We've got an integrator who fits out concrete block plants, and their next site needs a machine that feeds empty production boards to the block machine. At the moment two men lift them in by hand. A forklift should set a whole stack down from the side, no higher than 200 mm off the floor, with two more stacks able to wait behind the one in use. Boards are 1,200 x 700 mm and 20 to 40 mm thick. A stack is up to 900 mm high and 2,000 kg, with boards up to 20 mm out of line. The block machine closes a dry contact when it wants a board. It takes each one with the top face 1,040 mm above the floor and the leading edge at least 1.1 m out from our frame. It needs a board every 15 seconds, and its own magazine covers a stack change of up to a minute.

The space is 5.5 m long, 1.9 m wide and 2.6 m high, and everything has to go through the hall in pieces no longer than 3 m. The hoist that has to set the whole machine down lifts 1,600 kg. There's 3 kW to spare at 400 V three-phase. Expect cement dust, damp and rough handling. Nothing may come down if the power goes, and they need to be able to padlock it off. They put their own fence round the cell.

We'd build about 60 a year, and I want the works cost under 16,000 euros. Remember we're a steel fabrication shop: saws, welding, a few lathes and mills. The laser takes plate up to 12 mm thick and 2.5 m long, and I won't pay for moulds or castings.

The designer's answer:

**What the stack and the block machine ask for**

A full stack weighs 19.6 kN. With 40 mm boards it holds 22, so one board weighs up to 91 kg. The awkward demand is the fixed delivery height: each board must leave at 1,040 mm whatever is left of the stack.

**Which board to take, and how**

| Choice | Taken | Loses, and why |
|---|---|---|
| Board | Top one: 0.4 x 91 kg x 9.81 = 0.36 kN | Bottom one slides under the stack: 2 x 0.4 x 19.6 = 15.7 kN |
| Height | Stack rises to a fixed shuttle | A sinking shuttle would still have to lift each board back to 1,040 |
| Power | One 3 kW pump, four valves | Four geared motors, each with brake and drive, cost more |
| Lift | 460 stroke cylinder, chains 2:1 | A 920 stroke is over 1,840 long extended; the roof rail is at 1,790 |
| Shuttle | Chain loop | A cylinder for 1,490 stroke is over 2,980 long extended |
| Squaring | One swinging bar against a fixed fence | Two bars need a second cylinder and valve, and give no fixed edge |
| Pump unit | On the roof | Beside the tower its 460 mm tank rim makes the machine about 2.2 m wide |

The price aim settles the power row, and also the build: sawn sections and laser-cut plate, welded.

**Getting a stack in past the forks**

Eight driven rollers of 89 stand at 349 pitch. That leaves 260 between them for the truck's forks. Their tops are 139 above the floor, and the 2,445 from first to last centre takes two stacks. A guide on the far side only, flared 20 degrees, catches a stack set down too far over.

Inside the tower the lift forks rise between the supports, so driven rollers would put chains in their way. Four short chain tracks push the stack onto two free rollers instead. The free roller next to the chains lies 1 mm low, so the stack bears on the far one and the chains. The chains keep (729 - 590) / (1,189 - 590) = 23% of the weight, and so keep their grip, up to the end plate.

**Raising two tonnes on an overhang**

Three forks of 80 x 40 x 6 tube carry 6.5 kN each, 500 mm from the heel: 3.3 kN m on 22,100 mm3 gives about 150 MPa. S355 leaves a factor of 2.4. The forks are set 0.3 degrees upward against sag.

The stack's centre lies 587 mm ahead of the lift chains. With guide rollers 640 apart on two sides, each roller takes 19.6 x 587 / 640 / 2 = 9 kN. It presses on the track's flange 22 mm from the web. Spread over 44 mm, that would bend a flange 10 thick at 9,000 x 22 / (44 x 10² / 6) = 270 MPa. S235 would yield, and S355 would leave a factor of 1.3, too little under a raised stack. The tracks are therefore S355 channel, 100 x 52 x 12, welded through from flats: 188 MPa and a factor of 1.9. The web bends with the flanges, so it is 12 thick too. The guide rollers are 75 across.

**Squaring and sending the top board**

The fence's foot and entry wing flare outward and gather boards up to 35 mm beyond the guide. The bar's two fingers, with rubber pads, then press the upper boards against it. Two solid bosses on the bar's outer face can be drilled for a site fitting.

The shuttle runs on cam followers inside two folded rails. A hinged pusher drops behind the board and folds on the way back. The shuttle stops about 30 mm short of its buffer and leaves the board's leading edge about 1,235 mm outside the frame.

A photo eye stops every top board at 1,040. The outfeed shelf stands on threaded rods and is set one board lower: 1,020 for 20 mm boards, 1,000 for 40.

**What each axis needs and has**

| Axis | Needs | Has |
|---|---|---|
| Infeed | One stack on chains, one on rollers: (0.15 + 0.05) x 19.6 = 3.9 kN; at 38 mm, 149 N m | 200 N m; coupling 325 N m; 25 shaft at 126 MPa in torsion under the 230 N m peak, on the 21 left beside the keyways; C45 yields in shear at about 175 |
| Lift | (2,000 + 145) x 9.81 = 21 kN | 27 kN rated; each leaf chain pulls 10.5 kN and breaks at 67 |
| Aligner | Two boards: 0.4 x 182 x 9.81 = 0.7 kN; at 80 mm, 57 N m | 188 N m at most, 170 rated, from a 40 bore cylinder at 2.5 MPa on a 60 lever |
| Shuttle | 0.4 x 91 x 9.81 = 0.36 kN | 2 kN, which is 142 N m of the motor's 240; for stuck boards the relief valve allows 2.5 kN |

The pump gives 6.5 cm3 x 1,420 rpm = 9.2 l/min. That moves the lift at 60 mm/s and the shuttle at 400 mm/s, one movement at a time.

**Pieces, materials and how the shop makes them**

| Family | Material | Process | What it asks of the shape |
|---|---|---|---|
| Posts, rails, beams, ties | S235 tube and flat | Saw, drill, weld | Square cuts, vent holes in closed tubes |
| Forks, tracks, cheeks | S355 | Saw or laser, weld | Cheeks at the laser's 12 mm limit |
| Side guide, cases, skirts, transfer rails | S235 sheet | Laser; all but the skirts folded | The 2,570 guide is made in two halves |
| Fingers, pedestal cap | S235, 15 and 30 thick | Plasma, drill or tap | Too thick for the laser |
| Roller axles, shafts, crosshead, wheels | C45 | Turn, mill keyways; shafts, guide rollers and crosshead also ground | Bright bar left at full diameter where possible |
| Manifold | C45 block | Mill, drill, tap | Straight galleries, plugged |
| Bushes, pads, sliders | Phosphor bronze | Turn | Plain discs and sleeves |
| Finger pads, gaskets | NBR | Laser from sheet | Flat, so no mould |
| Control box | DC01 sheet | Laser, fold, weld | 1.5 thick |

Bought: pump and motor, cylinders, orbital motors, valves, chains, sprockets, couplings, bearings, sensors and switchgear.

**Hoses, leads and stopping**

Each axis has two hoses from its own valve. The aligner's and shuttle's hang in loops under the roof. The conduit and roof junction box carry 24 V only; the pump motor has its own lead. The stop button drops the pump contactor and the valve coils. The integrator wires the switch on the fence's gate in series with it, on both channels of the stop relay. A load-holding valve on the cylinder keeps the stack up. A plunger switch just above board level cuts the raising coil without the PLC.

**Assembly and service**

1. Weld the tower. Lay in the free rollers, then the infeed shaft and chains.
2. Bring the carriage in from the front, slide the tracks over its rollers, and shim them under the rear rail.
3. Fit the cylinder, crosshead and lift chains, then the shelf.
4. Build the transfer frame on a bench, slide it in and hang it on three rods.
5. Bolt on the conveyor, then the pump unit and control box.

The rear skirt unscrews to free mast and cylinder. Rollers lift out of open slots, the driven ones once side guide and chains are off, and the strainer comes out through the tank lid once the pump is off.

**Check against the brief**

| Target | Verdict |
|---|---|
| 2,000 kg stack | Static load met by calculation: 188 of 355 MPa at the track flange. Fatigue isn't shown: 22 boards at 15 s bring a new stack every 5.5 minutes, so the life of the welds at the tracks and fork heels must be worked out before release. The far free roller's nearer bearing carries 0.77 x 19.6 x 0.53 = 8 kN; a 6205's static rating is 7.8, so both free rollers run on 6305 bearings, rated about 11 |
| 900 high stack | Met, but narrowly: top at 1,039, the plunger switch's tip at 1,045; the hanging pusher, at 1,027, folds as the stack arrives |
| Boards 20 to 40 thick | To be tested: a 20 board may stop only 7 high or 8 low |
| 20 mm out of line | Met for a stack that stands against the guide: 35 at the fence, 24 at the open fingers. Only 4 is left for a stack standing off the guide, so the integrator must confirm that the driver can set it that close, or the fingers must open wider |
| Two stacks waiting | Met with a gap: all driven rollers turn together, so the second stack must stand 130 behind the first, or a full one stops under the pusher; 2,530 on the 2,840 from the pusher to the last roller |
| Set down below 200 | Met: 139 |
| Top face at 1,040; 1.1 m out | Reach met: about 1,235. Height met if the block machine leaves room for the shelf, which ends 755 outside the frame; the integrator must confirm that. The board's centre ends 215 past the last shelf roller. With nothing beyond, its tail would rise 7 to a skid and the leading edge sag about 15, so a fixed round bar stands 300 beyond that roller and bears the board level; a free roller there would let the board run on and tip off. The bar's braking is to be tested |
| Board every 15 s | Met by calculation: shuttle 7.5, aligner 1.8, lift 0.7, total 10 s. Missed in a hall above 25 C, where hot oil stops the pump, until a fan cooler is added |
| Stack change in 60 s | Met by calculation: 15 s down, up to 19 s infeed and 10 s for the first board make 44 s with a full stack |
| 5.5 x 1.9 x 2.6 m | Met: 5.13 x 1.72 x 2.28 with fixed hoses |
| Pieces under 3 m | Met: the conveyor is 2.68 |
| 1,600 kg | Met on an estimate of 1,320 empty; to be weighed |
| 3 kW, 400 V | To be measured with the cooler running: 9.2 l/min at 12 MPa is 1.84 kW in the oil, about 2.8 kW at the plug without it |
| Call by dry contact | Met: socket on the roof junction box |
| Holds without power | Load-holding valve fitted; leakage to be tested |
| Padlock | Met: isolator in the control box's side |
| Dust, damp, rough handling | To be tested: the bearings of the lift and the two free rollers are sealed and the other rollers' must be ordered so, but the lift, shuttle and carrying chains are open. Rough handling isn't shown: the shock of a stack set down hard on the driven rollers' 6205 bearings has yet to be calculated |
| 16,000 euros | Not costed, so the parts list must be priced before release; one pump, stock sections and no moulds or castings serve it |

Trade-offs, with the oil and the floor still open:
- The tower has no guards, so the machine is safe only inside the integrator's fence, whose gate trips the stop circuit. A fitter at the valves could reach the pump coupling, so that has a bolted cover.
- There is no oil cooler. I estimate a 40 K rise, still to be tested, and a thermostat stops the pump at 65 C. In a hall above 25 C that stops the boards, so a fan cooler is needed, within the 0.2 kW left.
- The lift stands on one pedestal, which puts about 21 kN on a small patch of floor. A hollow floor needs packing there, so the integrator must tell us how flat and strong it is.

**Oil that may run hot**

The fan cooler isn't in the model that follows. The oil test must first show how much heat it has to shed; then its size, its place and its hoses can be settled.

design.py (build123d, millimetres) builds the pieces and their assembly, and ends with product, the parts list, where each made piece names the folder of its shop programs. Part 1 of 5:

FILE: design.py
"""Automatic brick pallet feeder.

A stack of production boards runs in along -X, is raised on forks and squared
by a swinging bar; a chain shuttle pushes the top board out over a roller shelf.
"""
import math

from build123d import *


O = (0, 0, 0)
PX, NX, PY, NY, UP, DOWN = (1, 0, 0), (-1, 0, 0), (0, 1, 0), (0, -1, 0), (0, 0, 1), (0, 0, -1)
ON = (Align.CENTER, Align.CENTER, Align.MIN)
FOOT = (Align.CENTER, Align.MIN)

# Threads and fasteners
G18, G38, G12, G34 = 9.728, 16.662, 20.955, 26.441  # ISO 228 pipe threads
PITCHES = {3: 0.5, 4: 0.7, 5: 0.8, 6: 1, 8: 1.25, 10: 1.5, 12: 1.75, 16: 2, 18: 1, 22: 1, 24: 3, 30: 3.5,
           G18: 0.907, G38: 1.337, G12: 1.814, G34: 1.814}
TAP_DRILLS = {3: 2.5, 4: 3.3, 5: 4.2, 6: 5, 8: 6.8, 10: 8.5, 12: 10.2, 16: 14, 18: 17, 24: 21, 30: 26.5,
              G18: 8.8, G38: 15.5, G12: 19, G34: 24.5}
FREE = {3: 3.4, 4: 4.5, 5: 5.5, 6: 6.6, 8: 9, 10: 11, 12: 13.5, 16: 18, 24: 25, 30: 31}  # clearance holes
HEX = {4: (7, 2.8, 3.2), 5: (8, 3.5, 4.7), 6: (10, 4, 5.2), 8: (13, 5.3, 6.8), 10: (16, 6.4, 8.4), 12: (18, 7.5, 10.8),
       16: (24, 10, 14.8), 24: (36, 15, 21.5), 30: (46, 18.7, 25.6)}  # across flats, head, nut
CAP = {5: (8.5, 4), 6: (10, 5), 8: (13, 6), 10: (16, 8), 12: (18, 10)}  # head, key
SENSOR_D, SENSOR_L = 18, 60  # M18 x 1
SHAFT_D, KEY_W, KEY_H, KEY_L, KEY_SEAT, KEY_TOP = 25, 8, 7, 32, 8.5, 15.8  # DIN 6885 key 8 x 7
SHAFT_GROUND = SHAFT_D - 0.05

# Tower
LENGTH, DEPTH, HEIGHT = 1450, 1400, 1850
CX, CY = LENGTH / 2, DEPTH / 2
POST, POST_CAP, TUBE = 90, 3, 60
TAPPED_TUBE, SLEEVE_D = (TUBE, TUBE, 8), 17.2  # DN10 pipe
SILL_T, REAR_SILL = 12, 120
SKIRT_H, SKIRT_T = 385, 3
SPAN_X, SPAN_Y, TIE_L = LENGTH - 2 * POST, DEPTH - 2 * POST, DEPTH - POST - REAR_SILL
POST_BOLTS = [(x, z) for x in (-27, 27) for z in (495, 587)]
POST_HOLES = (220, 1113)
SKIRT_SCREWS = [(s * (LENGTH - POST) / 2, HEIGHT - SKIRT_H + 35) for s in (-1, 1)] + [(k * 550, HEIGHT - TUBE / 2) for k in (-1, 0, 1)]
MID_RAIL_Z, ANCHOR_PAD_Y = 557, 320
HANGER_Z, HANGER_IN, HANGER_SPREAD, HANGER_BEAM = 1470, 72, 125, (100, 80, 6)
OUTFEED_ROD, ENTRY_ROD = 30, 24  # the single hanger at the outfeed end bends at each stroke of the aligner
OUTFEED_IN = TUBE + OUTFEED_ROD / 2  # its rod goes in from above, past the cross rail

# Roller chain 10B-1
PITCH, LINK_H, LINK_WAIST, CHAIN_IN, CHAIN_OUT, CHAIN_ROLLER, TOOTH_W = 15.875, 14.7, 10.5, 9.7, 16.5, 10.16, 9
# A turn of the infeed shaft moves the chains 15 x 15.875 = 238.1 and the rollers 12 / 14 x 279.3 = 239.4.
DRIVER_TEETH, ROLLER_TEETH, CARRY_TEETH, LARGE_TEETH = 12, 14, 15, 28
CARRY_R, LARGE_R = (PITCH / 2 / math.sin(math.pi / z) for z in (CARRY_TEETH, LARGE_TEETH))
ROLLER_LINKS, COUPLER_LINKS, CARRY_LINKS, SHUTTLE_LINKS = 22, 14.5, 30.5, 138  # pitches between centres
HUB_D, DRIVER_HUB, HUB_L = 50, 42, 30
HUB_MID, HUB_SCREW = (HUB_L - TOOTH_W) / 2, 18  # from the middle of the teeth

# Roller conveyor
AXIS_Z, ROLLER_D, ROLLER_WALL, ROLLER_L, HUB_LIP, END_GAP = 95, 88.9, 4, 720, 4, 4
ROLLER_XS = [1835 + k * ROLLER_LINKS * PITCH for k in range(8)]
IDLE_XS, END_PLAY, JOURNAL_D = (590, 895), 2, 25  # each axle is clamped at its near end and floats at the far one
IDLE_DROP = 1  # the free roller next to the chains lies lower, so that a quarter of the stack stays on them to the end
TOWER_BEARING = (25, 62, 17)  # 6305: the far free roller puts 8 kN on one bearing
AXLE_Y, AXLE_L = 332, 808
IDLE_Y, IDLE_L = 357, ROLLER_L + 2 * (HUB_LIP + END_GAP)
HEAD_Y = AXLE_Y + END_GAP + HUB_LIP + ROLLER_L
HEAD_L = AXLE_Y + AXLE_L - END_GAP - HEAD_Y
ROW_YS = (1085, 1108)  # chain loops behind the side guide
BRACKET_W, BRACKET_H, BRACKET_T, CHANNEL_H = 90, 118, 12, 32
AXLE_OUT, AXLE_WASHER_D, AXLE_WASHER_T = BRACKET_T - 1, 54, 6
SOLE_END, STRIP_END, STRIP_Y, NEAR_STRIP, FAR_STRIP, FAR_EDGE = 1735, 4370, 300, 60, 100, 1220
FISH_YS, FISH_BOLT = (STRIP_Y + 30, FAR_EDGE - 30), 20
GUIDE_Y, GUIDE_T, GUIDE_Z, GUIDE_KNEE, GUIDE_TOP, GUIDE_FLARE, GUIDE_L = 1055, 4, 20, 205, 355, 20, 1285
GUIDE_X = (ROLLER_XS[0] + ROLLER_XS[-1]) / 2
RIB_XS = [GUIDE_X + k * ROLLER_LINKS * PITCH for k in range(-3, 4)]
CASE_Y, CASE_Z, CASE_T, CASE_FOOT = 1165, 150, 2, SILL_T + 2  # back and top of the chain case
RIB_T, RIB_FOOT_T, RIB_BOLT_HALF, RIB_BOLT_Y = 10, 12, 26, CASE_Y + 19
RIB_BOLT_XS = [x + s * RIB_BOLT_HALF for x in RIB_XS for s in (-1, 1)]

# Sensor mounts
TAB_T, TAB_REACH, TAB_SLOT, SENSOR_GAP = 6, 58, 60, 4
EYE_HOLE, EYE_BACK = 26, 42
WAIT_SENSOR = (RIB_XS[1] - RIB_T / 2 - TAB_REACH, 175)

# Chain tracks and infeed drive
INFEED_X, DRIVE_Z = ROLLER_XS[0] - COUPLER_LINKS * PITCH, 92  # the stack clears the sprockets by 2 and never rests on the shaft
TAIL_X = INFEED_X - CARRY_LINKS * PITCH
TRACK_YS = [CY + k * 220 for k in (-1.5, -0.5, 0.5, 1.5)]
TRACK_X0, TRACK_X1, TRACK_Z0, TRACK_Z1, TRACK_T, TRACK_GAP = 1060, 1572, 42, 128, 6, 28
TRACK_HALF = TRACK_GAP / 2 + TRACK_T
BRACE_L = TRACK_YS[0] - TRACK_HALF - POST
CHAIN_RAIL, RAIL_GAP, RAIL_RAMP = 8, 54, 30  # the chain's rollers run on a square bar
CARRY_Z = AXIS_Z + (ROLLER_D - LINK_H) / 2  # chain tops and roller tops lie level
CHAIN_RAIL_Z = CARRY_Z - CHAIN_ROLLER / 2 - 0.1 - CHAIN_RAIL
TAKE_UP, COLLAR_D, COLLAR_L, TAKE_UP_OUT = 16, 30, 14, 9  # one pitch of travel at each tail idler
PLATE_T, BEARING_T = 10, 12
STAND_YS, MIDDLE_YS = (320, 1112), (CY - 155, CY + 155)  # outer faces of the bearing stands
FLANGE_BOLTS, FLANGE_T, RING_D, RING_L, RING_SCREW = 99, 13, 36, 36, 31.5  # UCFL205
MOTOR_BOLTS, MOTOR_FLANGE, MOTOR_SHAFT = 106.4, 16, 54  # SAE A two-bolt flange
STAND_HALF, MOTOR_OUT, WEB_H, SHAFT_OUT = 80, 165, 100, 40  # the motor's face lies MOTOR_OUT from the bearing plate's
COUPLING_D, COUPLING_L, COUPLING_HUB = 80, 114, 45  # jaw coupling size 38
COUPLING_MID, COUPLING_KEY = MOTOR_OUT - MOTOR_SHAFT - COUPLING_L / 2 + COUPLING_HUB, (COUPLING_L - COUPLING_HUB) / 2
WEB_X, COVER_SCREWS, COVER_Y, COVER_DROP = STAND_HALF - PLATE_T / 2, (25, 128), 1070, 112
INFEED_MOTOR_L, SHUTTLE_MOTOR_L, PORT_OUT, PORT_BACK = 180, 155, 75, (55, 20)

# Lift
LIFT_TRAVEL = 920
FORK_W, FORK_H, FORK_PITCH, FORK_TIP, FORK_TOP = 40, 80, 305, 425, 125
FORK_XS = [CX + k * FORK_PITCH for k in (-1, 0, 1)]
FORK_SET = 0.3  # degrees upward, half of what a full stack tilts them down
BACK_Y, BACK_T, BACK_W, BACK_TOP, STILE = 1205, 5, 4 * FORK_PITCH - FORK_W, 1195, 40
MAST_HALF, MAST_W, MAST_FLANGE, MAST_WALL = 317, 100, 52, 12
MAST_Y, MAST_BOLT_Y, MAST_BOLTS = DEPTH - MAST_W / 2, DEPTH - TUBE / 2, (28, 68)
SHIM_T, MAST_SHIMS = 2, 2  # shims take up the tolerance of the welded tower
MAST_TOP = HEIGHT - TUBE - MAST_SHIMS * SHIM_T
MAST_L = MAST_TOP - SILL_T - 2 * PLATE_T
CHEEK_HALF, CHEEK_T = 262, 12
GUIDE_ZS, PAD_ZS = (110, 750), (200, 660)
GUIDE_ROLLER_D, GUIDE_ROLLER_W, STUB_SPIGOT, STUB_COLLAR, PAD_FLOOR = MAST_W - 2 * MAST_WALL - 1, 28, 35, 11, 17
LIFT_BEARING, WHEEL_BEARING = (30, 62, 23.8), (30, 55, 34)  # 3206-2RS and NNF5006-2LS, both sealed
RAM_Y, RAM_Z, CROSSHEAD_Z, CROSSHEAD_D, WHEEL_HALF = 1340, 560, 1250, 60, 140
WHEEL_R, WHEEL_W, LEAF_D = 48, 40, 15
CAP_T, RAM_FOOT, RAM_EYE, RAM_PORTS = 30, 20, 45, (65, 580)
RAM_BOLTS = [(x, y) for x in (-68, 68) for y in (-32, 32)]
LUG_H, LUG_Y, ANCHOR_IN, ANCHOR_PIN, ANCHOR_OUT, ANCHOR_W = 40, 1215, 28, 66, 74, 26
LEAF_PLATE, LEAF_PIN, LEAF_RUNS = 2.4, 5.95, (39, 33)  # ISO 4347 LH1044; the pitches at each end that never reach the wheel

# Outfeed shelf. The lift always stops with the top board's upper face at LEVEL, 10 below the transfer frame;
# the shelf is set on its jack rods one board lower: 1020 for boards of 20, 1000 for boards of 40.
LEVEL, BOARD_T = 1040, 25
DISCHARGE, SHELF_X0, SHELF_X1, SHELF_TUBE, SHELF_Z, SHELF_HALF = LEVEL - BOARD_T, -755, 125, 50, 955, 325
SHELF_YS = (CY - SHELF_HALF, CY + SHELF_HALF)
SHELF_W = 2 * SHELF_HALF - SHELF_TUBE
SHELF_XS, SHELF_ROLLER_D, SHELF_LUG_T, SHELF_SPIGOT = (-420, -210, 0), 50, 6, 12
SHELF_AXIS = DISCHARGE - SHELF_ROLLER_D / 2
SHELF_BAR_X, SHELF_BAR_D = SHELF_XS[0] - 300, DISCHARGE - SHELF_Z - SHELF_TUBE / 2  # the bar lies on the shelf's rails
LEG_X, LEG_Z, LEG_WALL, LEG_BOLT_ZS, SHELF_ADJUST = SHELF_X1 - SHELF_TUBE, 60, 5, (150, 430), 50
LOW_TIE_Z, END_PLATE_T, END_PLATE_DROP = 248, 4, 8
HOME_SENSOR_Z = LOW_TIE_Z - SHELF_TUBE / 2 - TAB_REACH
JACK_X, JACK_HALF, JACK_L, JACK_LUG_T = -35, SHELF_HALF + SHELF_TUBE / 2 + 12, 640, 12

# Transfer frame
RAIL_Z, RAIL_H, RAIL_FLANGE, RAIL_T, RAIL_HALF, RAIL_X0, RAIL_X1 = 1130, 120, 50, 5, 200, -350, 1672
WEB_HALF, CHAIN_HALF = RAIL_HALF - RAIL_T, 175
NOSE_X, NOSE_TIP, NOSE_ROOT = -437, -582, -273
HEAD_X, TAIL_ROOT = NOSE_X + SHUTTLE_LINKS * PITCH, 1637
IDLER_HALF, NOSE_CAP_D, NOSE_CAP_T, TENSION_X, TENSION_T = RAIL_HALF - CHAIN_HALF, 50, 24, -330, 25
CLIP_XS, TENSION_L = (NOSE_X, 30, 555), 160  # 42 of take-up, more than a pair of links
LEDGE_X, LEDGE_Z, LEDGE_W, LEDGE_T = NOSE_X + 22, 1182, 20, 10
RAIL_HOLES, RAIL_BOLTS = [(437, 1094), (437, 1147)], [(996, 1145), (1060, 1145)]
BAR_Z, BAR_T = 1143, 35  # hanger bars
BRIDGE_Z, BRIDGE_W, BRIDGE_H = 1150, 20, 50
RUN_Z, FOLLOWER_D = RAIL_Z - RAIL_H / 2 + RAIL_T + 17.5, 35  # KR35 cam followers
FOLLOWER_STUD = 32.5

# Shuttle
SHUTTLE_TRAVEL, SHUTTLE_X, SHUTTLE_L, SHUTTLE_HALF, SIDE_T, SIDE_Z, WHEELBASE = 1490, 1430, 320, 143, 12, 1052, 170
SHUTTLE_W = 2 * (SHUTTLE_HALF - SIDE_T)
SIDE_TOP, FOLLOWER_SPACER, SLIDER_PLAY, SLIDER_FLOOR = 27, 6, 1.5, 30
HINGE_X, HINGE_Z, HINGE_D, KNUCKLE_D, KNUCKLE_L, PUSHER_EDGE, PUSHER_FOLD = SHUTTLE_X, 1092, 16, 30, 50, LEVEL - 13, 70
BUFFER_L, END_TIE_T, TIE_Z = 20, 20, RUN_Z + 4
DOG_X, DOG_L, DOG_T, DOG_BRIDGE, CHAIN_PIN, DOG_HOLE = NOSE_X + 117.5 * PITCH, CHAIN_HALF - CHAIN_OUT / 2 - SHUTTLE_HALF, 12, 12, 5.08, 5.2
RUN_OUT = 80  # the end sensors see the far side plate so far before it meets a buffer; the shuttle stops in about 50
END_SENSOR_XS = (SHUTTLE_X - SHUTTLE_L / 2 - SHUTTLE_TRAVEL + RUN_OUT, SHUTTLE_X + SHUTTLE_L / 2 - RUN_OUT)
SKID_XS, SKID_Z = (-120, 260), LEVEL + 7
END_TIE_XS = (SHUTTLE_X - SHUTTLE_L / 2 - SHUTTLE_TRAVEL - BUFFER_L, SHUTTLE_X + SHUTTLE_L / 2 + BUFFER_L)
TIE_BOLT_XS = (END_TIE_XS[0] - END_TIE_T / 2, END_TIE_XS[1] + END_TIE_T / 2)

# Aligner
PIVOT_Y, PIVOT_Z, ALIGNER_X, ALIGNER_L, ALIGNER_W, ALIGNER_H, SWING = 320, 1090, 975, 590, 50, 80, (-22, 10)
BLOCK_T, BLOCK_W, BLOCK_BOLTS, BUSH_D, BUSH_LIP, ARM_L = 30, 40, 56, 32, 3, 160
BLOCK_HALF = ALIGNER_L / 2 + PLATE_T + 0.5 + BUSH_LIP
ARM_XS = [ALIGNER_X + s * (BLOCK_HALF + BLOCK_T / 2) for s in (-1, 1)]
FINGER_XS, FINGER_W, FINGER_L, FINGER_T, FINGER_Y = (715, 1047), 44, 115, 15, 322
ALIGNER_WALL, FINGER_SLOT, PLUG_WELD = 5, (FINGER_W + 3, FINGER_T + 1, 3), 12
FINGER_SEATS = [(FINGER_Y + FINGER_T / 2 - PIVOT_Y, x - ALIGNER_X + ALIGNER_L / 2) for x in FINGER_XS]
BOSS_XS, BOSS_Z, BAR_HOLES = (758, 1198), 1078, (762, 1110)
LEVER_X, LEVER, EYE_W, CYLINDER_PORTS = 830, 60, 20, (70, 170)
CYLINDER_PIN_Y = CY + WEB_HALF - LEVER + ALIGNER_H / 2
PUSHER_GRIP, CLEVIS_GRIP = SHUTTLE_HALF + 0.1, EYE_W + 1 + 2 * PLATE_T + 0.2
FENCE_KNEE, FENCE_T, FENCE_LEAD, FENCE_SLOPE = 1020, 8, 30, 20  # it gathers boards that stand up to 35 beyond the side guide
FENCE_RUN, FENCE_SLANT = (FENCE_LEAD / f(math.radians(FENCE_SLOPE)) for f in (math.tan, math.sin))
FENCE_HALF, WING_RELIEF = BLOCK_HALF + BLOCK_T + 10, 4
FLAG_Y, FLAG_Z, DROP_BOLT_X = 362, PIVOT_Z + ALIGNER_H / 2 + TAB_REACH, 1104
TRIP_X, TRIP_Z, PLUNGER_L = 975, LEVEL + 5, 10  # the lift's over-travel switch

# Power unit
TANK_X, TANK_Y, TANK_L, TANK_W, TANK_H, TANK_T = 860, 570, 680, 400, 230, 3  # 60 litres, 40 of oil at the sight glass
TANK_BEAM_HALF, RIM, RIM_T, GASKET_T, LID_T = 240, 30, 10, 2, 8
LID_Z, DRAIN_Z = HEIGHT + RIM_T + GASKET_T + LID_T, HEIGHT - TANK_H + 25
TANK_BOLTS = [(x, y) for x in (-300, 300) for y in (-250, 250)]
LID_BOLTS = [(x, y) for x in (-355, -190, -40, 110, 270) for y in (-215, 215)] + [(-355, 0), (355, 150), (355, 20), (355, -215)]
PUMP_Y, MOTOR_X, MOTOR_PAD, MOTOR_H, MOTOR_FOOT = 470, 915, 15, 100, 12  # IEC 60072 frame 100L, B3
PUMP_Z = LID_Z + MOTOR_PAD + MOTOR_H
MOTOR_FEET = [(x, y) for x in (63, 203) for y in (-80, 80)]
PUMP_X, PUMP_FLANGE, PUMP_PORT, PUMP_R, PIPE_L, JAW_X, JAW_L = 790, 14, 76, 48, 160, 812, 96
HOOD_HALF, HOOD_TOP, HOOD_SCREW, HOOD_END = 80, 68, 60, 910  # the coupling's cover, from the pump bracket to a plate at HOOD_END
PUMP_SHAFT, PUMP_KEY, PUMP_SEAT = 19.05, 4.76, 6.8  # SAE J744 19-1
HATCH_D, HATCH_BOLTS = 72, [(0, s * 56) for s in (-1, 1)]  # the strainer comes out through the lid
MANIFOLD_X, MANIFOLD_Y, MANIFOLD_L, MANIFOLD_W, MANIFOLD_H = 975, 660, 290, 98, 98
VALVE_XS = [k * 72 for k in (-1.5, -0.5, 0.5, 1.5)]  # aligner, shuttle, lift, infeed
VALVE_BOLTS = [(-15.5, -21.5), (-16.25, 19), (16.25, 19), (15.5, -21.5)]  # ISO 4401-03
PORT_P, PORT_T, PORT_A, PORT_B, PORT_D = (10.4, 0), (-10.4, 0), (0, -8.8), (0, 8.7), 7  # ISO 4401-03
P_Z, A_Z, B_Z, T_Y = 18, 43, 72, -30  # galleries
MANIFOLD_BOLTS = [(k * 72, 24) for k in (-1, 0, 1)]
RELIEF_BOLTS, RELIEF_L, RELIEF_INLET = [(-32, 25), (32, 25), (32, 72)], 50, (120, 100)
MODULE_H, VALVE_H, VALVE_GRIP, COIL_Y, PLUG_TOP, ADAPTOR_L = 40, 48, 40, 62, 82, 35
VALVE_Z = LID_Z + MANIFOLD_H + 2 * MODULE_H
FILTER_AT, FILTER_BOLTS, BREATHER_AT = (600, 690), 90, (590, 440)
JUNCTION_AT, JUNCTION, JUNCTION_EARS, CONDUIT_Y = (1310, TANK_Y + TANK_BEAM_HALF), (120, 240, 80), 69, -80
ENTRIES = [(k * 22, z) for z in (22, 52) for k in range(-2, 3)]
JUNCTION_GLANDS = [(x, s, z) for s, count in ((-1, 9), (1, 5)) for x, z in ENTRIES[:count]]  # coils in front, sensors behind
DEMAND_AT = (ENTRIES[5][0], JUNCTION[1] / 2, ENTRIES[5][1])  # the block machine's lead plugs in here

# Control box
BOX_X, BOX_Z, BOX_W, BOX_H, BOX_D, BOX_T, BOX_R = 1295, 1607, 370, 470, 175, 1.5, 1.5
DOOR_W, DOOR_H, DOOR_D, OPENING = 336, 430, 13, (310, 400)
DOOR_OUT = BOX_D + BOX_T + 0.5 + DOOR_D  # from the back of the box
SCREEN_AT, SCREEN_SIZE, SCREEN_CUT, SCREEN_STUDS = (-7, 69), (186, 138), (160, 112), (174, 126)
STOP_AT, LOCK_AT, OPERATOR_HOLE = (-7, -31), (115, 12), 22.5  # IEC 60947-5-1
BUTTON_GRID = [(-7 + k * 72, z) for z in (-79, -152) for k in (-1.5, -0.5, 0.5, 1.5)]
SELECTORS = BUTTON_GRID[1::4]
BUTTONS = [p for p in BUTTON_GRID if p not in SELECTORS]
HINGE_AT, HINGE_OUT, HINGE_HALF = -DOOR_W / 2 - 12, BOX_D + BOX_T + 7, 140
BOX_BOLTS = [(x, z) for x in (-100, 40) for z in (-100, 150)]
PANEL_SIZE, PANEL_T, PANEL_BOSS = (300, 390), 2, 14
PANEL_BOLTS = [(x, z) for x in (-138, 138) for z in (-183, 183)]
PANEL_OUT = BOX_T + PANEL_BOSS + PANEL_T
DIN_ZS, DIN_L, DIN_H, DIN_SCREWS = (120, -10, -125), 280, 7.5, (-125, 125)  # EN 60715 rail 35 x 7.5
GEAR = {"Contactor": (-95, 0, 45, 110, 90), "Earth terminals": (-55, 0, 25, 56, 44), "Breaker": (-10, 0, 54, 82, 70),
        "Power supply": (55, 0, 63, 110, 100), "Stop relay": (107, 0, 23, 100, 100),
        "PLC": (-40, 1, 182, 90, 75), "Valve relays": (88, 1, 56, 80, 88),
        "Terminal strip": (-50, 2, 177, 48, 42), "Fuse terminals": (80, 2, 75, 58, 70)}  # x, rail, width, height, depth
EARTH_AT, GLAND_OUT, GLAND_XS, MOTOR_GLAND = (105, -178), 110, (105, 155), (-162, 44)  # glands for sensors and mains
ISOLATOR_Z, ISOLATOR_OUT, ISOLATOR = -110, 120, (50, 60, 55)  # in the entry-side wall
BRACKET_BOLTS, PLUG_AT = (75, 135), (1675, 82, 30)


def at(x, y, z, along=UP, across=None):
    """A place whose z axis points along; on a level one, y points up."""
    across = across or ((-along[1], along[0], 0) if along[2] == 0 else PX)
    return Plane((x, y, z), x_dir=across, z_dir=along).location


def in_box(x, z, out, along=NY):
    """A place in the control box, from the middle of its back."""
    return at(BOX_X + x, -SKIRT_T - out, BOX_Z + z, along)


def rod(d, length, start=O, along=UP, mode=Mode.ADD):
    with Locations(at(*start, along)):
        Cylinder(d / 2, length, align=ON, mode=mode)


def hole(d, length, start=O, along=UP):
    rod(d, length, start, along, Mode.SUBTRACT)


def blind(d, depth, start, along):
    """A drilled hole with the drill's point."""
    hole(d, depth, start, along)
    with Locations(at(*start, along) * Pos(0, 0, depth)):
        Cone(d / 2, 0, 0.3 * d, align=ON, mode=Mode.SUBTRACT)


def tapped(d, depth, start, along):
    """A blind thread, drilled three pitches deeper."""
    blind(TAP_DRILLS[d], depth + 3 * PITCHES[d], start, along)
    hole(d, depth, start, along)


def slab(w, d, h, foot=O, mode=Mode.ADD):
    with Locations(foot):
        Box(w, d, h, align=ON, mode=mode)


def hexagon(flats, z=0):
    with BuildSketch(Plane.XY.offset(z)) as s:
        RegularPolygon(flats / 2, 6, major_radius=False)
    return s.sketch


def outline(corners, holes=(), r=0):
    """A plate's face, with holes (x, y, d) and corners of radius r."""
    with BuildSketch() as s:
        with BuildLine():
            Polyline(*corners, close=True)
        make_face()
        if r:
            fillet(s.vertices(), r)
        for x, y, d in holes:
            with Locations((x, y)):
                Circle(d / 2, mode=Mode.SUBTRACT)
    return s.sketch


def frame(x0, y0, x1, y1):
    return [(x0, y0), (x1, y0), (x1, y1), (x0, y1)]


def centred(w, h):
    return frame(-w / 2, -h / 2, w / 2, h / 2)


def sized(points, d):
    return [(x, y, d) for x, y in points]


def open_slot(d, top):
    """A seat for a round end of diameter d that is laid in from above, with a lead-in."""
    r = d / 2 + 0.25
    with BuildSketch() as s:
        with Locations((0, 0.25)):
            Circle(r)
        Polygon((r, 0.25), (r, top - 5), (r + 3, top), (-r - 3, top), (-r, top - 5), (-r, 0.25), align=None)
    return s.sketch


def box_section(w, h, wall):
    with BuildSketch() as s:
        RectangleRounded(w, h, 1.5 * wall)
        RectangleRounded(w - 2 * wall, h - 2 * wall, 0.5 * wall, mode=Mode.SUBTRACT)
    return s.sketch


def channel_section(w, h, wall):
    with BuildSketch() as s:
        Rectangle(w, h, align=FOOT)
        with Locations((0, wall)):
            Rectangle(w - 2 * wall, h, align=FOOT, mode=Mode.SUBTRACT)
    return s.sketch


def folded(points, t, r):
    """The section of a folded sheet whose middle runs through the points."""
    with BuildSketch() as s:
        with BuildLine():
            FilletPolyline(*points, radius=r + t / 2)
        trace(line_width=t)
    return s.sketch


def plate(face, t):
    with BuildPart() as p:
        extrude(face, t, dir=UP)
    return p.part


def half_section(points):
    """Points (radius, z) of a turned piece."""
    return Plane.XZ * outline(points)


def turned(points):
    with BuildPart() as p:
        revolve(half_section(points), Axis.Z)
    return p.part


def ring(bore, outside, width):
    with BuildPart() as p:
        rod(outside, width)
        hole(bore, width)
    return p.part


def key_seat(z, seat=KEY_SEAT):
    """The outline of a key, at its seat on the +y side of a shaft."""
    with BuildSketch(Plane((0, seat, z), x_dir=UP, z_dir=PY)) as s:
        SlotOverall(KEY_L, KEY_W)
    return s.sketch


# Tower

def make_front_sill():
    return plate(outline(centred(POST, SILL_T)), LENGTH)


def make_rear_sill():
    with BuildPart() as p:
        slab(REAR_SILL, SILL_T, LENGTH)
        for x in (CX + s * (MAST_HALF + b) for s in (-1, 1) for b in MAST_BOLTS):
            hole(10, SILL_T, (MAST_BOLT_Y - DEPTH + REAR_SILL / 2, SILL_T / 2, x), NY)
    return p.part


def make_end_sill():
    with BuildPart() as p:
        slab(POST, SILL_T, TIE_L)
        for z in (ANCHOR_PAD_Y - POST, 380, TIE_L - 70):  # M16 floor anchors
            hole(FREE[16], SILL_T, (0, SILL_T / 2, z), NY)
    return p.part


def make_anchor_pad():
    return plate(outline(centred(TUBE, 50), [(0, 0, FREE[16])], r=3), PLATE_T)


def make_floor_tie():
    return plate(outline(centred(POST, SILL_T)), TIE_L)


def post(spare_holes):
    wall = 5
    with BuildPart() as p:
        extrude(box_section(POST, POST, wall), HEIGHT - SILL_T - POST_CAP)
        for x, z in POST_BOLTS:
            hole(10, wall + 1, (x, -POST / 2, z - SILL_T), PY)
        for x, y in ((1, 0), (0, 1)):  # for the rear skirt
            hole(5, wall + 1, (x * POST / 2, y * POST / 2, SKIRT_SCREWS[0][1] - SILL_T), (-x, -y, 0))
        for z in spare_holes:
            hole(12.5, wall + 1, (0, -POST / 2, z - SILL_T), PY)
    return p.part


def make_post():
    return post(())


def make_outfeed_post():
    return post(POST_HOLES)


def make_post_cap():
    return plate(outline(centred(POST, POST), r=7.5), POST_CAP)


def rail(length, holes=(), through=(), size=(TUBE, TUBE, 4)):
    """A box tube with holes (x, z, d) in its +y wall or through both, and a weld vent below."""
    w, h, wall = size
    with BuildPart() as p:
        extrude(box_section(*size), length)
        for x, z, d in holes:
            hole(d, wall + 1, (x, h / 2, z), NY)
        for x, z, d in through:
            hole(d, h, (x, h / 2, z), NY)
        if not holes and not through:
            hole(5, wall + 1, (0, -h / 2, min(length / 2, 150)), PY)
    return p.part


def make_front_rail():
    return rail(SPAN_X)


def make_rear_rail():
    with BuildPart() as p:
        add(rail(SPAN_X, through=[(0, SPAN_X / 2 + s * (MAST_HALF + b), SLEEVE_D + 0.3) for s in (-1, 1) for b in MAST_BOLTS], size=TAPPED_TUBE))
        for x, _ in SKIRT_SCREWS[2:]:
            hole(5, TAPPED_TUBE[2] + 1, (TUBE / 2, 0, SPAN_X / 2 + x), NX)
    return p.part


def make_rail_sleeve():  # keeps a mast bolt from crushing the rail
    return ring(SLEEVE_D - 2 * 2.9, SLEEVE_D, TUBE)


def make_cross_rail():
    return rail(SPAN_Y)


def make_tank_beam():
    ears = [(s * (abs(y) - TANK_BEAM_HALF), TANK_X + x - TUBE, 8) for x, y in TANK_BOLTS[::2] for s in (-1, 1)]
    return rail(LENGTH - 2 * TUBE, ears + [(0, JUNCTION_AT[0] + s * JUNCTION_EARS - TUBE, 6) for s in (-1, 1)], size=TAPPED_TUBE)


def make_upright():
    return rail(MID_RAIL_Z - TUBE / 2 - SILL_T, [(0, z - SILL_T, 8) for z in LEG_BOLT_ZS], size=TAPPED_TUBE)


def make_hanger_beam():  # bears the lift's whole 30 kN if a stack overruns
    rods = [((HANGER_IN if k else OUTFEED_IN) - HANGER_BEAM[0] / 2, SPAN_Y / 2 + k * HANGER_SPREAD, FREE[ENTRY_ROD if k else OUTFEED_ROD]) for k in (-1, 0, 1)]
    return rail(SPAN_Y, through=rods, size=HANGER_BEAM)


def make_rear_skirt():  # screwed on, so that mast and cylinder can come out
    return plate(outline(centred(LENGTH + 2 * SKIRT_T, SKIRT_H), [(x, z - HEIGHT + SKIRT_H / 2, 6.5) for x, z in SKIRT_SCREWS]), SKIRT_T)


def make_end_skirt():
    return plate(outline(centred(DEPTH, SKIRT_H)), SKIRT_T)


def make_jack_lug():
    return plate(outline(frame(-36, -36, (POST - TUBE) / 2 - JACK_X, 36), [(0, 0, 26)], r=3), JACK_LUG_T)


def make_pedestal():
    return rail(RAM_Z - CAP_T - SILL_T, size=(POST, POST, 5))


def make_pedestal_cap():
    half = [(90, -50), (90, 8), (WHEEL_HALF + 25, 15), (WHEEL_HALF + 25, 72)]
    anchors = [(s * WHEEL_HALF, WHEEL_R) for s in (-1, 1)]
    return plate(outline(half + [(-x, y) for x, y in half[::-1]], sized(RAM_BOLTS, 12) + sized(anchors, 16), r=5), CAP_T)


def make_lift_stop():
    return plate(outline(centred(50, 50)), FORK_TOP - FORK_H - SILL_T)


def make_box_bracket():
    t, drop, reach = 4, 80, 80
    with BuildPart() as p:
        extrude(Plane.YZ * folded([(-t / 2, -drop), (-t / 2, -t / 2), (-reach, -t / 2)], t, t), 85, both=True)
        for s in (-1, 1):
            extrude(Plane.XZ * outline([(s * 85, -35), (s * 60, -drop), (s * 85, -drop)]), t, dir=NY, mode=Mode.SUBTRACT)
        for x in BRACKET_BOLTS:
            hole(FREE[6], t, (x - sum(BRACKET_BOLTS) / 2, -SKIRT_T - 55, 0), DOWN)
    return p.part


# Chain tracks and drives

def make_sole_plate():
    w, d = SOLE_END - LENGTH, FAR_EDGE - STRIP_Y
    return plate(outline(frame(0, 0, w, d), [(w - FISH_BOLT, y - STRIP_Y, 10) for y in FISH_YS], r=3), SILL_T)


def make_track_plate():
    toe, heel = TAIL_X + 10, LENGTH - POST + 8  # leads pass between its feet
    corners = [(TRACK_X0, TRACK_Z0 + 12), (TRACK_X0 + 12, TRACK_Z0), (toe - 25, TRACK_Z0), (toe - 25, 0), (toe + 25, 0), (toe + 25, TRACK_Z0),
               (heel, TRACK_Z0), (heel, SILL_T), (LENGTH - 8, SILL_T), (LENGTH - 8, TRACK_Z0), (LENGTH + 60, TRACK_Z0), (LENGTH + 60, SILL_T),
               (TRACK_X1, SILL_T), (TRACK_X1, TRACK_Z1), (TRACK_X0 + 12, TRACK_Z1), (TRACK_X0, TRACK_Z1 - 12)]
    with BuildPart() as p:
        extrude(outline([(x - TAIL_X, z - DRIVE_Z) for x, z in corners]), TRACK_T, dir=UP)
        with BuildSketch():
            SlotCenterPoint((1.5 - TAKE_UP / 2, 0), (3, 0), 16.5)
        extrude(amount=TRACK_T, mode=Mode.SUBTRACT)
    return p.part


def make_take_up_lug():
    return plate(outline(frame(-TAKE_UP_OUT, -12, 11, 12), [(0, 0, 8)]), BEARING_T)


def make_wear_bar():
    return plate(outline(centred(TRACK_GAP, 20)), INFEED_X - TAIL_X - 2 * RAIL_GAP)


def make_chain_rail():  # a ramp at each end lifts the chain off the sprocket's line
    length, h, ramp = INFEED_X - TAIL_X - 2 * RAIL_GAP, CHAIN_RAIL / 2, CHAIN_RAIL / math.tan(math.radians(RAIL_RAMP))
    with BuildPart() as p:
        extrude(Plane.YZ * outline([(-h, 0), (h, ramp), (h, length - ramp), (-h, length)]), h, both=True)
    return p.part


def make_track_brace():
    return rail(BRACE_L)


def bearing_plate(corners):
    """Carries a UCFL205 unit; the shaft drops in through a slanted slot."""
    bolts = [(s * FLANGE_BOLTS / 2, 0, 12) for s in (-1, 1)]
    with BuildPart() as p:
        extrude(outline(corners, bolts, r=4), BEARING_T, dir=UP)
        with BuildSketch():
            SlotCenterPoint((70, 70), (0, 0), SHAFT_D + 4)
        extrude(amount=BEARING_T, mode=Mode.SUBTRACT)
    return p.part


def make_bearing_stand():  # the stack passes over it
    return bearing_plate(frame(-STAND_HALF, SILL_T - DRIVE_Z, STAND_HALF, 38))


def make_motor_web(screws=()):  # two webs take the motor's torque edgewise
    with BuildPart() as p:
        slab(PLATE_T, WEB_H, MOTOR_OUT - BEARING_T)
        for z in screws:
            tapped(5, 12, (0, WEB_H / 2, z), NY)
    return p.part


def make_cover_web():
    return make_motor_web(COVER_SCREWS)


def make_motor_plate():  # seat of an SAE A pilot
    return plate(outline(centred(2 * STAND_HALF, 140), [(0, 0, 82.8)] + [(0, s * MOTOR_BOLTS / 2, 12) for s in (-1, 1)], r=15), BEARING_T)


def drive_keys(faces, sprockets):
    """Where the keys of a drive shaft lie in y; the last is the coupling's."""
    return [y + s * HUB_MID for y, s in sprockets] + [faces[1] + COUPLING_MID - COUPLING_KEY]


INFEED_SPROCKETS = [(y, 1) for y in TRACK_YS] + [(ROW_YS[0], -1)]  # row of teeth, side of the hub
HEAD_SPROCKETS = [(CY - CHAIN_HALF, 1), (CY + CHAIN_HALF, -1)]
TAIL_YS = (CY - RAIL_HALF - BEARING_T, CY + RAIL_HALF + BEARING_T)


def drive_shaft(faces, sprockets):
    start = faces[0] - SHAFT_OUT
    with BuildPart() as p:
        rod(SHAFT_GROUND, faces[1] + COUPLING_MID - COUPLING_L / 2 + COUPLING_HUB - start)
        chamfer(p.edges().filter_by(GeomType.CIRCLE), 1)
        for y in drive_keys(faces, sprockets):
            extrude(key_seat(y - start), KEY_H, mode=Mode.SUBTRACT)
    return p.part


def make_infeed_shaft():
    return drive_shaft(STAND_YS, INFEED_SPROCKETS)


def make_head_shaft():
    return drive_shaft(TAIL_YS, HEAD_SPROCKETS)


def make_drive_cover():
    """Lies on the motor's webs, over the coupling and the coupling chain, and meets the chain case."""
    t, corner = CASE_T, 3 * CASE_T
    x0, x1 = -STAND_HALF - 8, GUIDE_X - GUIDE_L - 2 - INFEED_X
    y0, y1 = COVER_Y - STAND_YS[1], MOTOR_OUT - BEARING_T - 1
    flanges = [(Plane.XZ, PY, x0, y0 + corner, y1 - corner), (Plane.XZ, PY, x1, CASE_Y - STAND_YS[1], y1 - corner),
               (Plane.YZ, PX, y0, x0 + corner, x1 - corner), (Plane.YZ, PX, y1, STAND_HALF + 4, x1 - corner)]
    with BuildPart() as p:
        extrude(outline(frame(x0 + corner, y0 + corner, x1 - corner, y1 - corner)), t, dir=UP)
        for plane, way, side, start, end in flanges:
            wall = side - math.copysign(t / 2, side)
            extrude(Pos(Vector(way) * start) * (plane * folded([(0, t / 2), (wall, t / 2), (wall, -COVER_DROP)], t, t)), end - start, dir=way)
        with BuildSketch(Plane.XZ.offset(-y0)):
            with Locations((0, -WEB_H / 2 - COVER_DROP)):
                SlotCenterToCenter(2 * COVER_DROP, 58, rotation=90)
        extrude(amount=-t, mode=Mode.SUBTRACT)
        for y in COVER_SCREWS:
            for s in (-1, 1):
                hole(6, t, (s * WEB_X, y, 0))
    return p.part


# Roller conveyor

def make_near_strip():
    return plate(outline(centred(NEAR_STRIP, SILL_T)), STRIP_END - SOLE_END)


def make_far_strip():
    with BuildPart() as p:
        slab(FAR_STRIP, SILL_T, STRIP_END - SOLE_END - 40)
        for x in RIB_BOLT_XS:
            hole(10, SILL_T, (RIB_BOLT_Y - FAR_EDGE + FAR_STRIP / 2, SILL_T / 2, x - SOLE_END), NY)
        for x in RIB_XS[::2]:  # M16 floor anchors
            hole(FREE[16], SILL_T, (22, SILL_T / 2, x - 90 - SOLE_END), NY)
    return p.part


def make_fish_plate():
    return plate(outline(centred(80, 44), [(-FISH_BOLT, 0, 12)], r=4), PLATE_T)


def make_conveyor_tie():
    return plate(channel_section(80, CHANNEL_H, 4), AXLE_L + END_PLAY)


def make_tower_tie():
    return plate(channel_section(80, CHANNEL_H, 4), IDLE_L + END_PLAY)


def roller_bracket(axis):
    with BuildPart() as p:
        with BuildSketch() as s:
            with Locations((0, SILL_T - axis)):
                Rectangle(BRACKET_W, BRACKET_H, align=FOOT)
            fillet(s.vertices().group_by(Axis.Y)[-1], 10)
        extrude(amount=BRACKET_T)
        extrude(open_slot(JOURNAL_D, SILL_T + BRACKET_H - axis), BRACKET_T, dir=UP, mode=Mode.SUBTRACT)
    return p.part


def make_roller_bracket():
    return roller_bracket(AXIS_Z)


def make_low_bracket():
    return roller_bracket(AXIS_Z - IDLE_DROP)


def make_axle_washer():
    return ring(FREE[12], AXLE_WASHER_D, AXLE_WASHER_T)


def make_roller_tube():
    return ring(ROLLER_D - 2 * ROLLER_WALL, ROLLER_D, ROLLER_L)


def roller_hub(seat, shoulder, width):
    r, spigot = ROLLER_D / 2, ROLLER_D / 2 - ROLLER_WALL - 0.15
    return turned([(seat + 0.5, 0), (r - 1, 0), (r, 1), (r, HUB_LIP), (spigot, HUB_LIP), (spigot, width + 6), (spigot - 1, width + 7),
                   (shoulder, width + 7), (shoulder, width), (seat, width), (seat, 0.5)])


def make_roller_hub():
    return roller_hub(25.99, 23, 15)  # seat of a 6205 bearing


def make_tower_hub():
    return roller_hub(TOWER_BEARING[1] / 2 - 0.01, 27, TOWER_BEARING[2])


def axle(length, d, journal, journal_l, thread, both=False):
    """A fixed axle with a bearing journal at each end, tapped at the near one or at both."""
    end = [(journal / 2 - 1, 0), (journal / 2, 1), (journal / 2, journal_l), (d / 2, journal_l)]
    with BuildPart() as p:
        revolve(half_section([(0, 0), *end, *[(r, length - z) for r, z in end[::-1]], (0, length)]), Axis.Z)
        tapped(thread, 2 * thread, O, UP)
        if both:
            tapped(thread, 2 * thread, (0, 0, length), DOWN)
    return p.part


def roller_axle(length, bearing_w=15):
    return axle(length + 2 * AXLE_OUT, 30, JOURNAL_D - 0.01, AXLE_OUT + END_GAP + bearing_w, 12)


def make_conveyor_axle():
    return roller_axle(AXLE_L)


def make_tower_axle():
    return roller_axle(IDLE_L, TOWER_BEARING[2])


def guide_lean(z):
    return (z - GUIDE_KNEE) * math.tan(math.radians(GUIDE_FLARE))


def side_guide(way):  # in two halves, butt welded: the laser's table is too short for one
    y = GUIDE_T / 2
    with BuildPart() as p:
        extrude(Plane.YZ * folded([(y, GUIDE_Z), (y, GUIDE_KNEE), (y + guide_lean(GUIDE_TOP), GUIDE_TOP)], GUIDE_T, GUIDE_T), GUIDE_L, dir=way)
        with BuildSketch(Plane.XZ):
            with Locations(*[(x - GUIDE_X, 0) for x in ROLLER_XS]):
                SlotCenterToCenter(2 * AXIS_Z, 96, rotation=90)
            with Locations((WAIT_SENSOR[0] - GUIDE_X, WAIT_SENSOR[1])):
                Circle(EYE_HOLE / 2)
        extrude(amount=-GUIDE_T, mode=Mode.SUBTRACT)
    return p.part


def make_inner_guide():
    return side_guide(NX)


def make_outer_guide():
    return side_guide(PX)


def make_guide_rib():  # it reaches over the chain case
    back, top, foot = GUIDE_Y + GUIDE_T, 300, SILL_T + RIB_FOOT_T
    web = [(CASE_Y, foot), (FAR_EDGE, foot), (FAR_EDGE, CASE_Z), (back + guide_lean(top) + 25, top), (back + guide_lean(top) + 0.2, top),
           (back + 0.2, GUIDE_KNEE), (back, GUIDE_KNEE - 5), (back, CASE_Z), (CASE_Y, CASE_Z)]
    return plate(outline([(y - CASE_Y, z) for y, z in web]), RIB_T)


def make_rib_foot():
    return plate(outline(frame(-46, 0, 46, FAR_EDGE - CASE_Y), [(s * RIB_BOLT_HALF, RIB_BOLT_Y - CASE_Y, 13) for s in (-1, 1)], r=4), RIB_FOOT_T)


def make_chain_case():  # shuts the roller chains in behind the side guide
    mid = -CASE_T / 2
    with BuildPart() as p:
        extrude(Plane.YZ * folded([(GUIDE_Y + GUIDE_T - CASE_Y, mid), (mid, mid), (mid, CASE_FOOT - CASE_Z)], CASE_T, CASE_T), GUIDE_L, dir=PX)
    return p.part


def make_case_end():
    return plate(outline(frame(GUIDE_Y + GUIDE_T - CASE_Y, CASE_FOOT - CASE_Z, 0, 0), r=2 * CASE_T), CASE_T)


# Lift

def make_mast_track():
    return plate(channel_section(MAST_W, MAST_FLANGE, MAST_WALL), MAST_L)


def mast_plate(d, inward):
    return plate(outline(frame(-inward, -MAST_W / 2, 90, MAST_W / 2), [(b, MAST_BOLT_Y - MAST_Y, d) for b in MAST_BOLTS]), PLATE_T)


def make_mast_foot():
    return mast_plate(FREE[10], MAST_FLANGE + 8)


def make_mast_head():  # also the carriage's upper stop
    return mast_plate(10, MAST_HALF - CHEEK_HALF + CHEEK_T + 3)


def make_mast_shim():
    return plate(outline(frame(0, -TUBE / 2, 90, TUBE / 2), [(b, 0, 12) for b in MAST_BOLTS], r=3), SHIM_T)


def make_fork():
    return plate(box_section(FORK_W, FORK_H, 6), BACK_Y + FORK_H - FORK_TIP)


def make_fork_beam():  # in four lengths, so that each fork's heel is welded on both flanks
    return rail(FORK_PITCH - FORK_W, size=(FORK_H, FORK_H, 6))


def make_stile():
    return rail(BACK_TOP - FORK_TOP - STILE, size=(STILE, STILE, 3))


def make_top_stile():
    return plate(box_section(STILE, STILE, 3), BACK_W)


def make_carriage_beam():
    return rail(BACK_W - 2 * STILE)


def make_backing_plate():
    return plate(outline(centred(BACK_W, BACK_TOP - FORK_TOP), r=3), BACK_T)


def make_cheek():  # welded to three sides of the fork beam
    front, jaw, beam = BACK_Y - MAST_Y, FORK_TOP - FORK_H - 1, GUIDE_ZS[1] - TUBE / 2
    top = MAST_TOP - PLATE_T - LIFT_TRAVEL
    corners = [(front, FORK_TOP), (front + FORK_H, FORK_TOP), (front + FORK_H, jaw), (front, jaw), (front, jaw - 17), (45, jaw - 17),
               (45, top), (-45, top), (front + TUBE, beam + TUBE), (front + TUBE, beam), (front, beam)]
    return plate(outline(corners, [(0, z, STUB_SPIGOT + 0.3) for z in GUIDE_ZS] + [(0, z, 10) for z in PAD_ZS]), CHEEK_T)


def make_chain_lug():
    with BuildPart() as p:
        slab(60, LUG_H, 105)
        hole(16, LUG_H, (0, LUG_H / 2, RAM_Y - WHEEL_R - LUG_Y), NY)
    return p.part


def journal(z, bearing):
    """Points of a bearing's journal from its shoulder at z, with the groove for a DIN 471 ring."""
    r, end = bearing[0] / 2 - 0.005, z + bearing[2]
    return [(19, z), (r, z), (r, end), (14.3, end), (14.3, end + 1.6), (r, end + 1.6), (r, end + 4), (r - 1, end + 5), (0, end + 5)]


def make_stub_axle():
    r = STUB_SPIGOT / 2
    return turned([(0, -CHEEK_T - 6), (r - 1, -CHEEK_T - 6), (r, -CHEEK_T - 5), (r, 0), (19, 0), *journal(STUB_COLLAR, LIFT_BEARING)])


def bearing_bore(width, seat_l, bearing):
    """Points of a wheel's bore, from its bearing seat down to z = 0."""
    r, shoulder = bearing[1] / 2 - 0.01, bearing[1] / 2 - 3
    return [(r + 0.5, width), (r, width - 0.5), (r, width - seat_l), (shoulder, width - seat_l), (shoulder, 0)]


def make_guide_roller():
    r, w = GUIDE_ROLLER_D / 2, GUIDE_ROLLER_W
    return turned([(r - 1.5, 0), (r, 1.5), (r, w - 1.5), (r - 1.5, w), *bearing_bore(w, LIFT_BEARING[2], LIFT_BEARING)])


def make_thrust_pad():
    top = MAST_HALF - MAST_WALL - CHEEK_HALF - SHIM_T - 1
    return turned([(5.5, 0), (20, 0), (20, top - 2), (18, top), (9, top), (9, PAD_FLOOR), (5.5, PAD_FLOOR)])


def make_crosshead():
    r, shoulder = CROSSHEAD_D / 2 - 0.03, WHEEL_HALF - WHEEL_BEARING[2] / 2
    end = [(r, shoulder - 6), (r - 1, shoulder - 5), (19, shoulder - 5), *journal(shoulder, WHEEL_BEARING)]
    return turned([(r, -z) for r, z in end[::-1]] + end)


def make_chain_wheel():
    r, tread, w = WHEEL_R + 6, WHEEL_R - LEAF_D / 2, WHEEL_W
    return turned([(r - 1, 0), (r, 1), (r, 6), (tread, 6), (tread, w - 6), (r, w - 6), (r, w - 1), (r - 1, w),
                   *bearing_bore(w, (w + WHEEL_BEARING[2]) / 2, WHEEL_BEARING)])


# Outfeed shelf

def make_shelf_rail():
    return plate(box_section(SHELF_TUBE, SHELF_TUBE, 3), SHELF_X1 - SHELF_X0)


def make_shelf_tie():
    return rail(SHELF_W, size=(SHELF_TUBE, SHELF_TUBE, 3))


def make_shelf_lip():
    return plate(outline(centred(6, 45)), SHELF_W)


def make_shelf_bar():  # a delivered board comes to rest on it and the last roller
    with BuildPart() as p:
        rod(SHELF_BAR_D, 2 * SHELF_HALF)
    return p.part


def make_shelf_leg():
    with BuildPart() as p:
        extrude(channel_section(SHELF_TUBE, SHELF_TUBE, LEG_WALL), SHELF_Z - SHELF_TUBE / 2 - LEG_Z)
        with BuildSketch(Plane.XZ):  # slots that set the discharge height
            with Locations(*[(0, z - LEG_Z) for z in LEG_BOLT_ZS]):
                SlotCenterToCenter(2 * SHELF_ADJUST, FREE[8], rotation=90)
        extrude(amount=-LEG_WALL, mode=Mode.SUBTRACT)
    return p.part


def make_end_plate():
    return plate(outline(frame(-SHELF_W / 2, LEG_Z, SHELF_W / 2, DISCHARGE - END_PLATE_DROP), [(0, HOME_SENSOR_Z, EYE_HOLE)], r=3), END_PLATE_T)


def make_shelf_lug():
    low, top = SHELF_Z + SHELF_TUBE / 2 - SHELF_AXIS, 16
    with BuildPart() as p:
        extrude(outline([(-28, low), (28, low), (18, top), (-18, top)], r=2), SHELF_LUG_T, dir=UP)
        extrude(open_slot(SHELF_SPIGOT, top), SHELF_LUG_T, dir=UP, mode=Mode.SUBTRACT)
    return p.part


def make_shelf_roller():
    r, length, seat = SHELF_ROLLER_D / 2, SHELF_W - 2 * END_GAP, 20.99  # seats of 6004 bearings
    end = [(19, 12), (seat, 12), (seat, 0.5), (seat + 0.5, 0), (r - 1, 0), (r, 1)]
    return turned(end + [(r, length - z) for r, z in end[::-1]])

def make_shelf_axle():  # its spigots lie in the lugs
    def end(out):
        r, seat = SHELF_SPIGOT / 2, 9.995
        return [(0, -out), (r - 1, -out), (r, 1 - out), (r, 0), (seat - 0.5, 0), (seat, 0.5), (seat, END_GAP + 12), (12.5, END_GAP + 12)]

    with BuildPart() as p:
        revolve(half_section(end(SHELF_LUG_T - 1) + [(r, SHELF_W - z) for r, z in end(SHELF_LUG_T + 2 * END_PLAY)[::-1]]), Axis.Z)
        tapped(6, 16, (0, 0, 1 - SHELF_LUG_T), UP)
    return p.part


# Transfer frame

def transfer_rail(start, window=False):
    y, t = (RAIL_H - RAIL_T) / 2, RAIL_T
    with BuildPart() as p:
        extrude(folded([(RAIL_FLANGE, -y), (t / 2, -y), (t / 2, y), (RAIL_FLANGE, y)], t, t), RAIL_X1 - RAIL_X0, dir=UP)
        for x in TIE_BOLT_XS:
            hole(FREE[10], t, (0, TIE_Z - RAIL_Z, abs(x - start)), PX)
        if window:  # the aligner's cylinder passes through it
            with BuildSketch(Plane.YZ):
                with Locations((PIVOT_Z + LEVER - RAIL_Z - 4, LEVER_X + 12 - RAIL_X0)):
                    RectangleRounded(54, 84, 20)
                with Locations(*[(z - RAIL_Z, x - RAIL_X0) for x, z in RAIL_HOLES]):
                    Circle(FREE[10] / 2)
                with Locations(*[(z - RAIL_Z, x - RAIL_X0) for x, z in RAIL_BOLTS]):
                    Circle(4)
            extrude(amount=t, mode=Mode.SUBTRACT)
    return p.part


def make_near_rail():
    return transfer_rail(RAIL_X0, window=True)


def make_far_rail():
    return transfer_rail(RAIL_X1)


def make_keeper():  # holds the shuttle's rollers down
    return plate(outline(centred(40, 8)), END_TIE_XS[1] - END_TIE_XS[0] - 80)


def hanger_bar(d, rods):
    with BuildPart() as p:
        slab(70, BAR_T, 2 * WEB_HALF)
        for y in rods:
            hole(d, BAR_T, (0, BAR_T / 2, WEB_HALF + y), NY)
    return p.part


def make_outfeed_bar():
    return hanger_bar(OUTFEED_ROD, [0])


def make_entry_bar():
    return hanger_bar(ENTRY_ROD, [-HANGER_SPREAD, HANGER_SPREAD])


def make_rail_bridge():  # takes the aligner's 6 kN from arm to arm, past the rails' webs
    return plate(outline(centred(BRIDGE_W, BRIDGE_H)), 2 * WEB_HALF)


def make_skid():
    """Holds the tail of a delivered board down, clear of the returning chains."""
    length = SKID_XS[1] - SKID_XS[0]
    return plate(outline([(0, 0), (length - 60, 0), (length, 20), (length, 60), (0, 60)], r=5), TAB_T)


def make_end_tie():  # bolted, so that the shuttle can be rolled out
    with BuildPart() as p:
        slab(END_TIE_T, 30, 2 * WEB_HALF)
        hole(8, END_TIE_T, (END_TIE_T / 2, 0, WEB_HALF), NX)
        tapped(10, 20, O, UP)
        tapped(10, 20, (0, 0, 2 * WEB_HALF), DOWN)
    return p.part


def make_nose_plate():
    with BuildPart() as p:
        extrude(outline(frame(NOSE_TIP - NOSE_X, -50, NOSE_ROOT - NOSE_X, 64), r=6), BEARING_T, dir=UP)
        with BuildSketch():
            SlotCenterPoint((-100, 0), (15, 0), SHAFT_D + 1)
        extrude(amount=BEARING_T, mode=Mode.SUBTRACT)
    return p.part


def make_nose_ledge():
    return plate(outline(centred(LEDGE_W, LEDGE_T)), NOSE_ROOT - 8 - LEDGE_X)
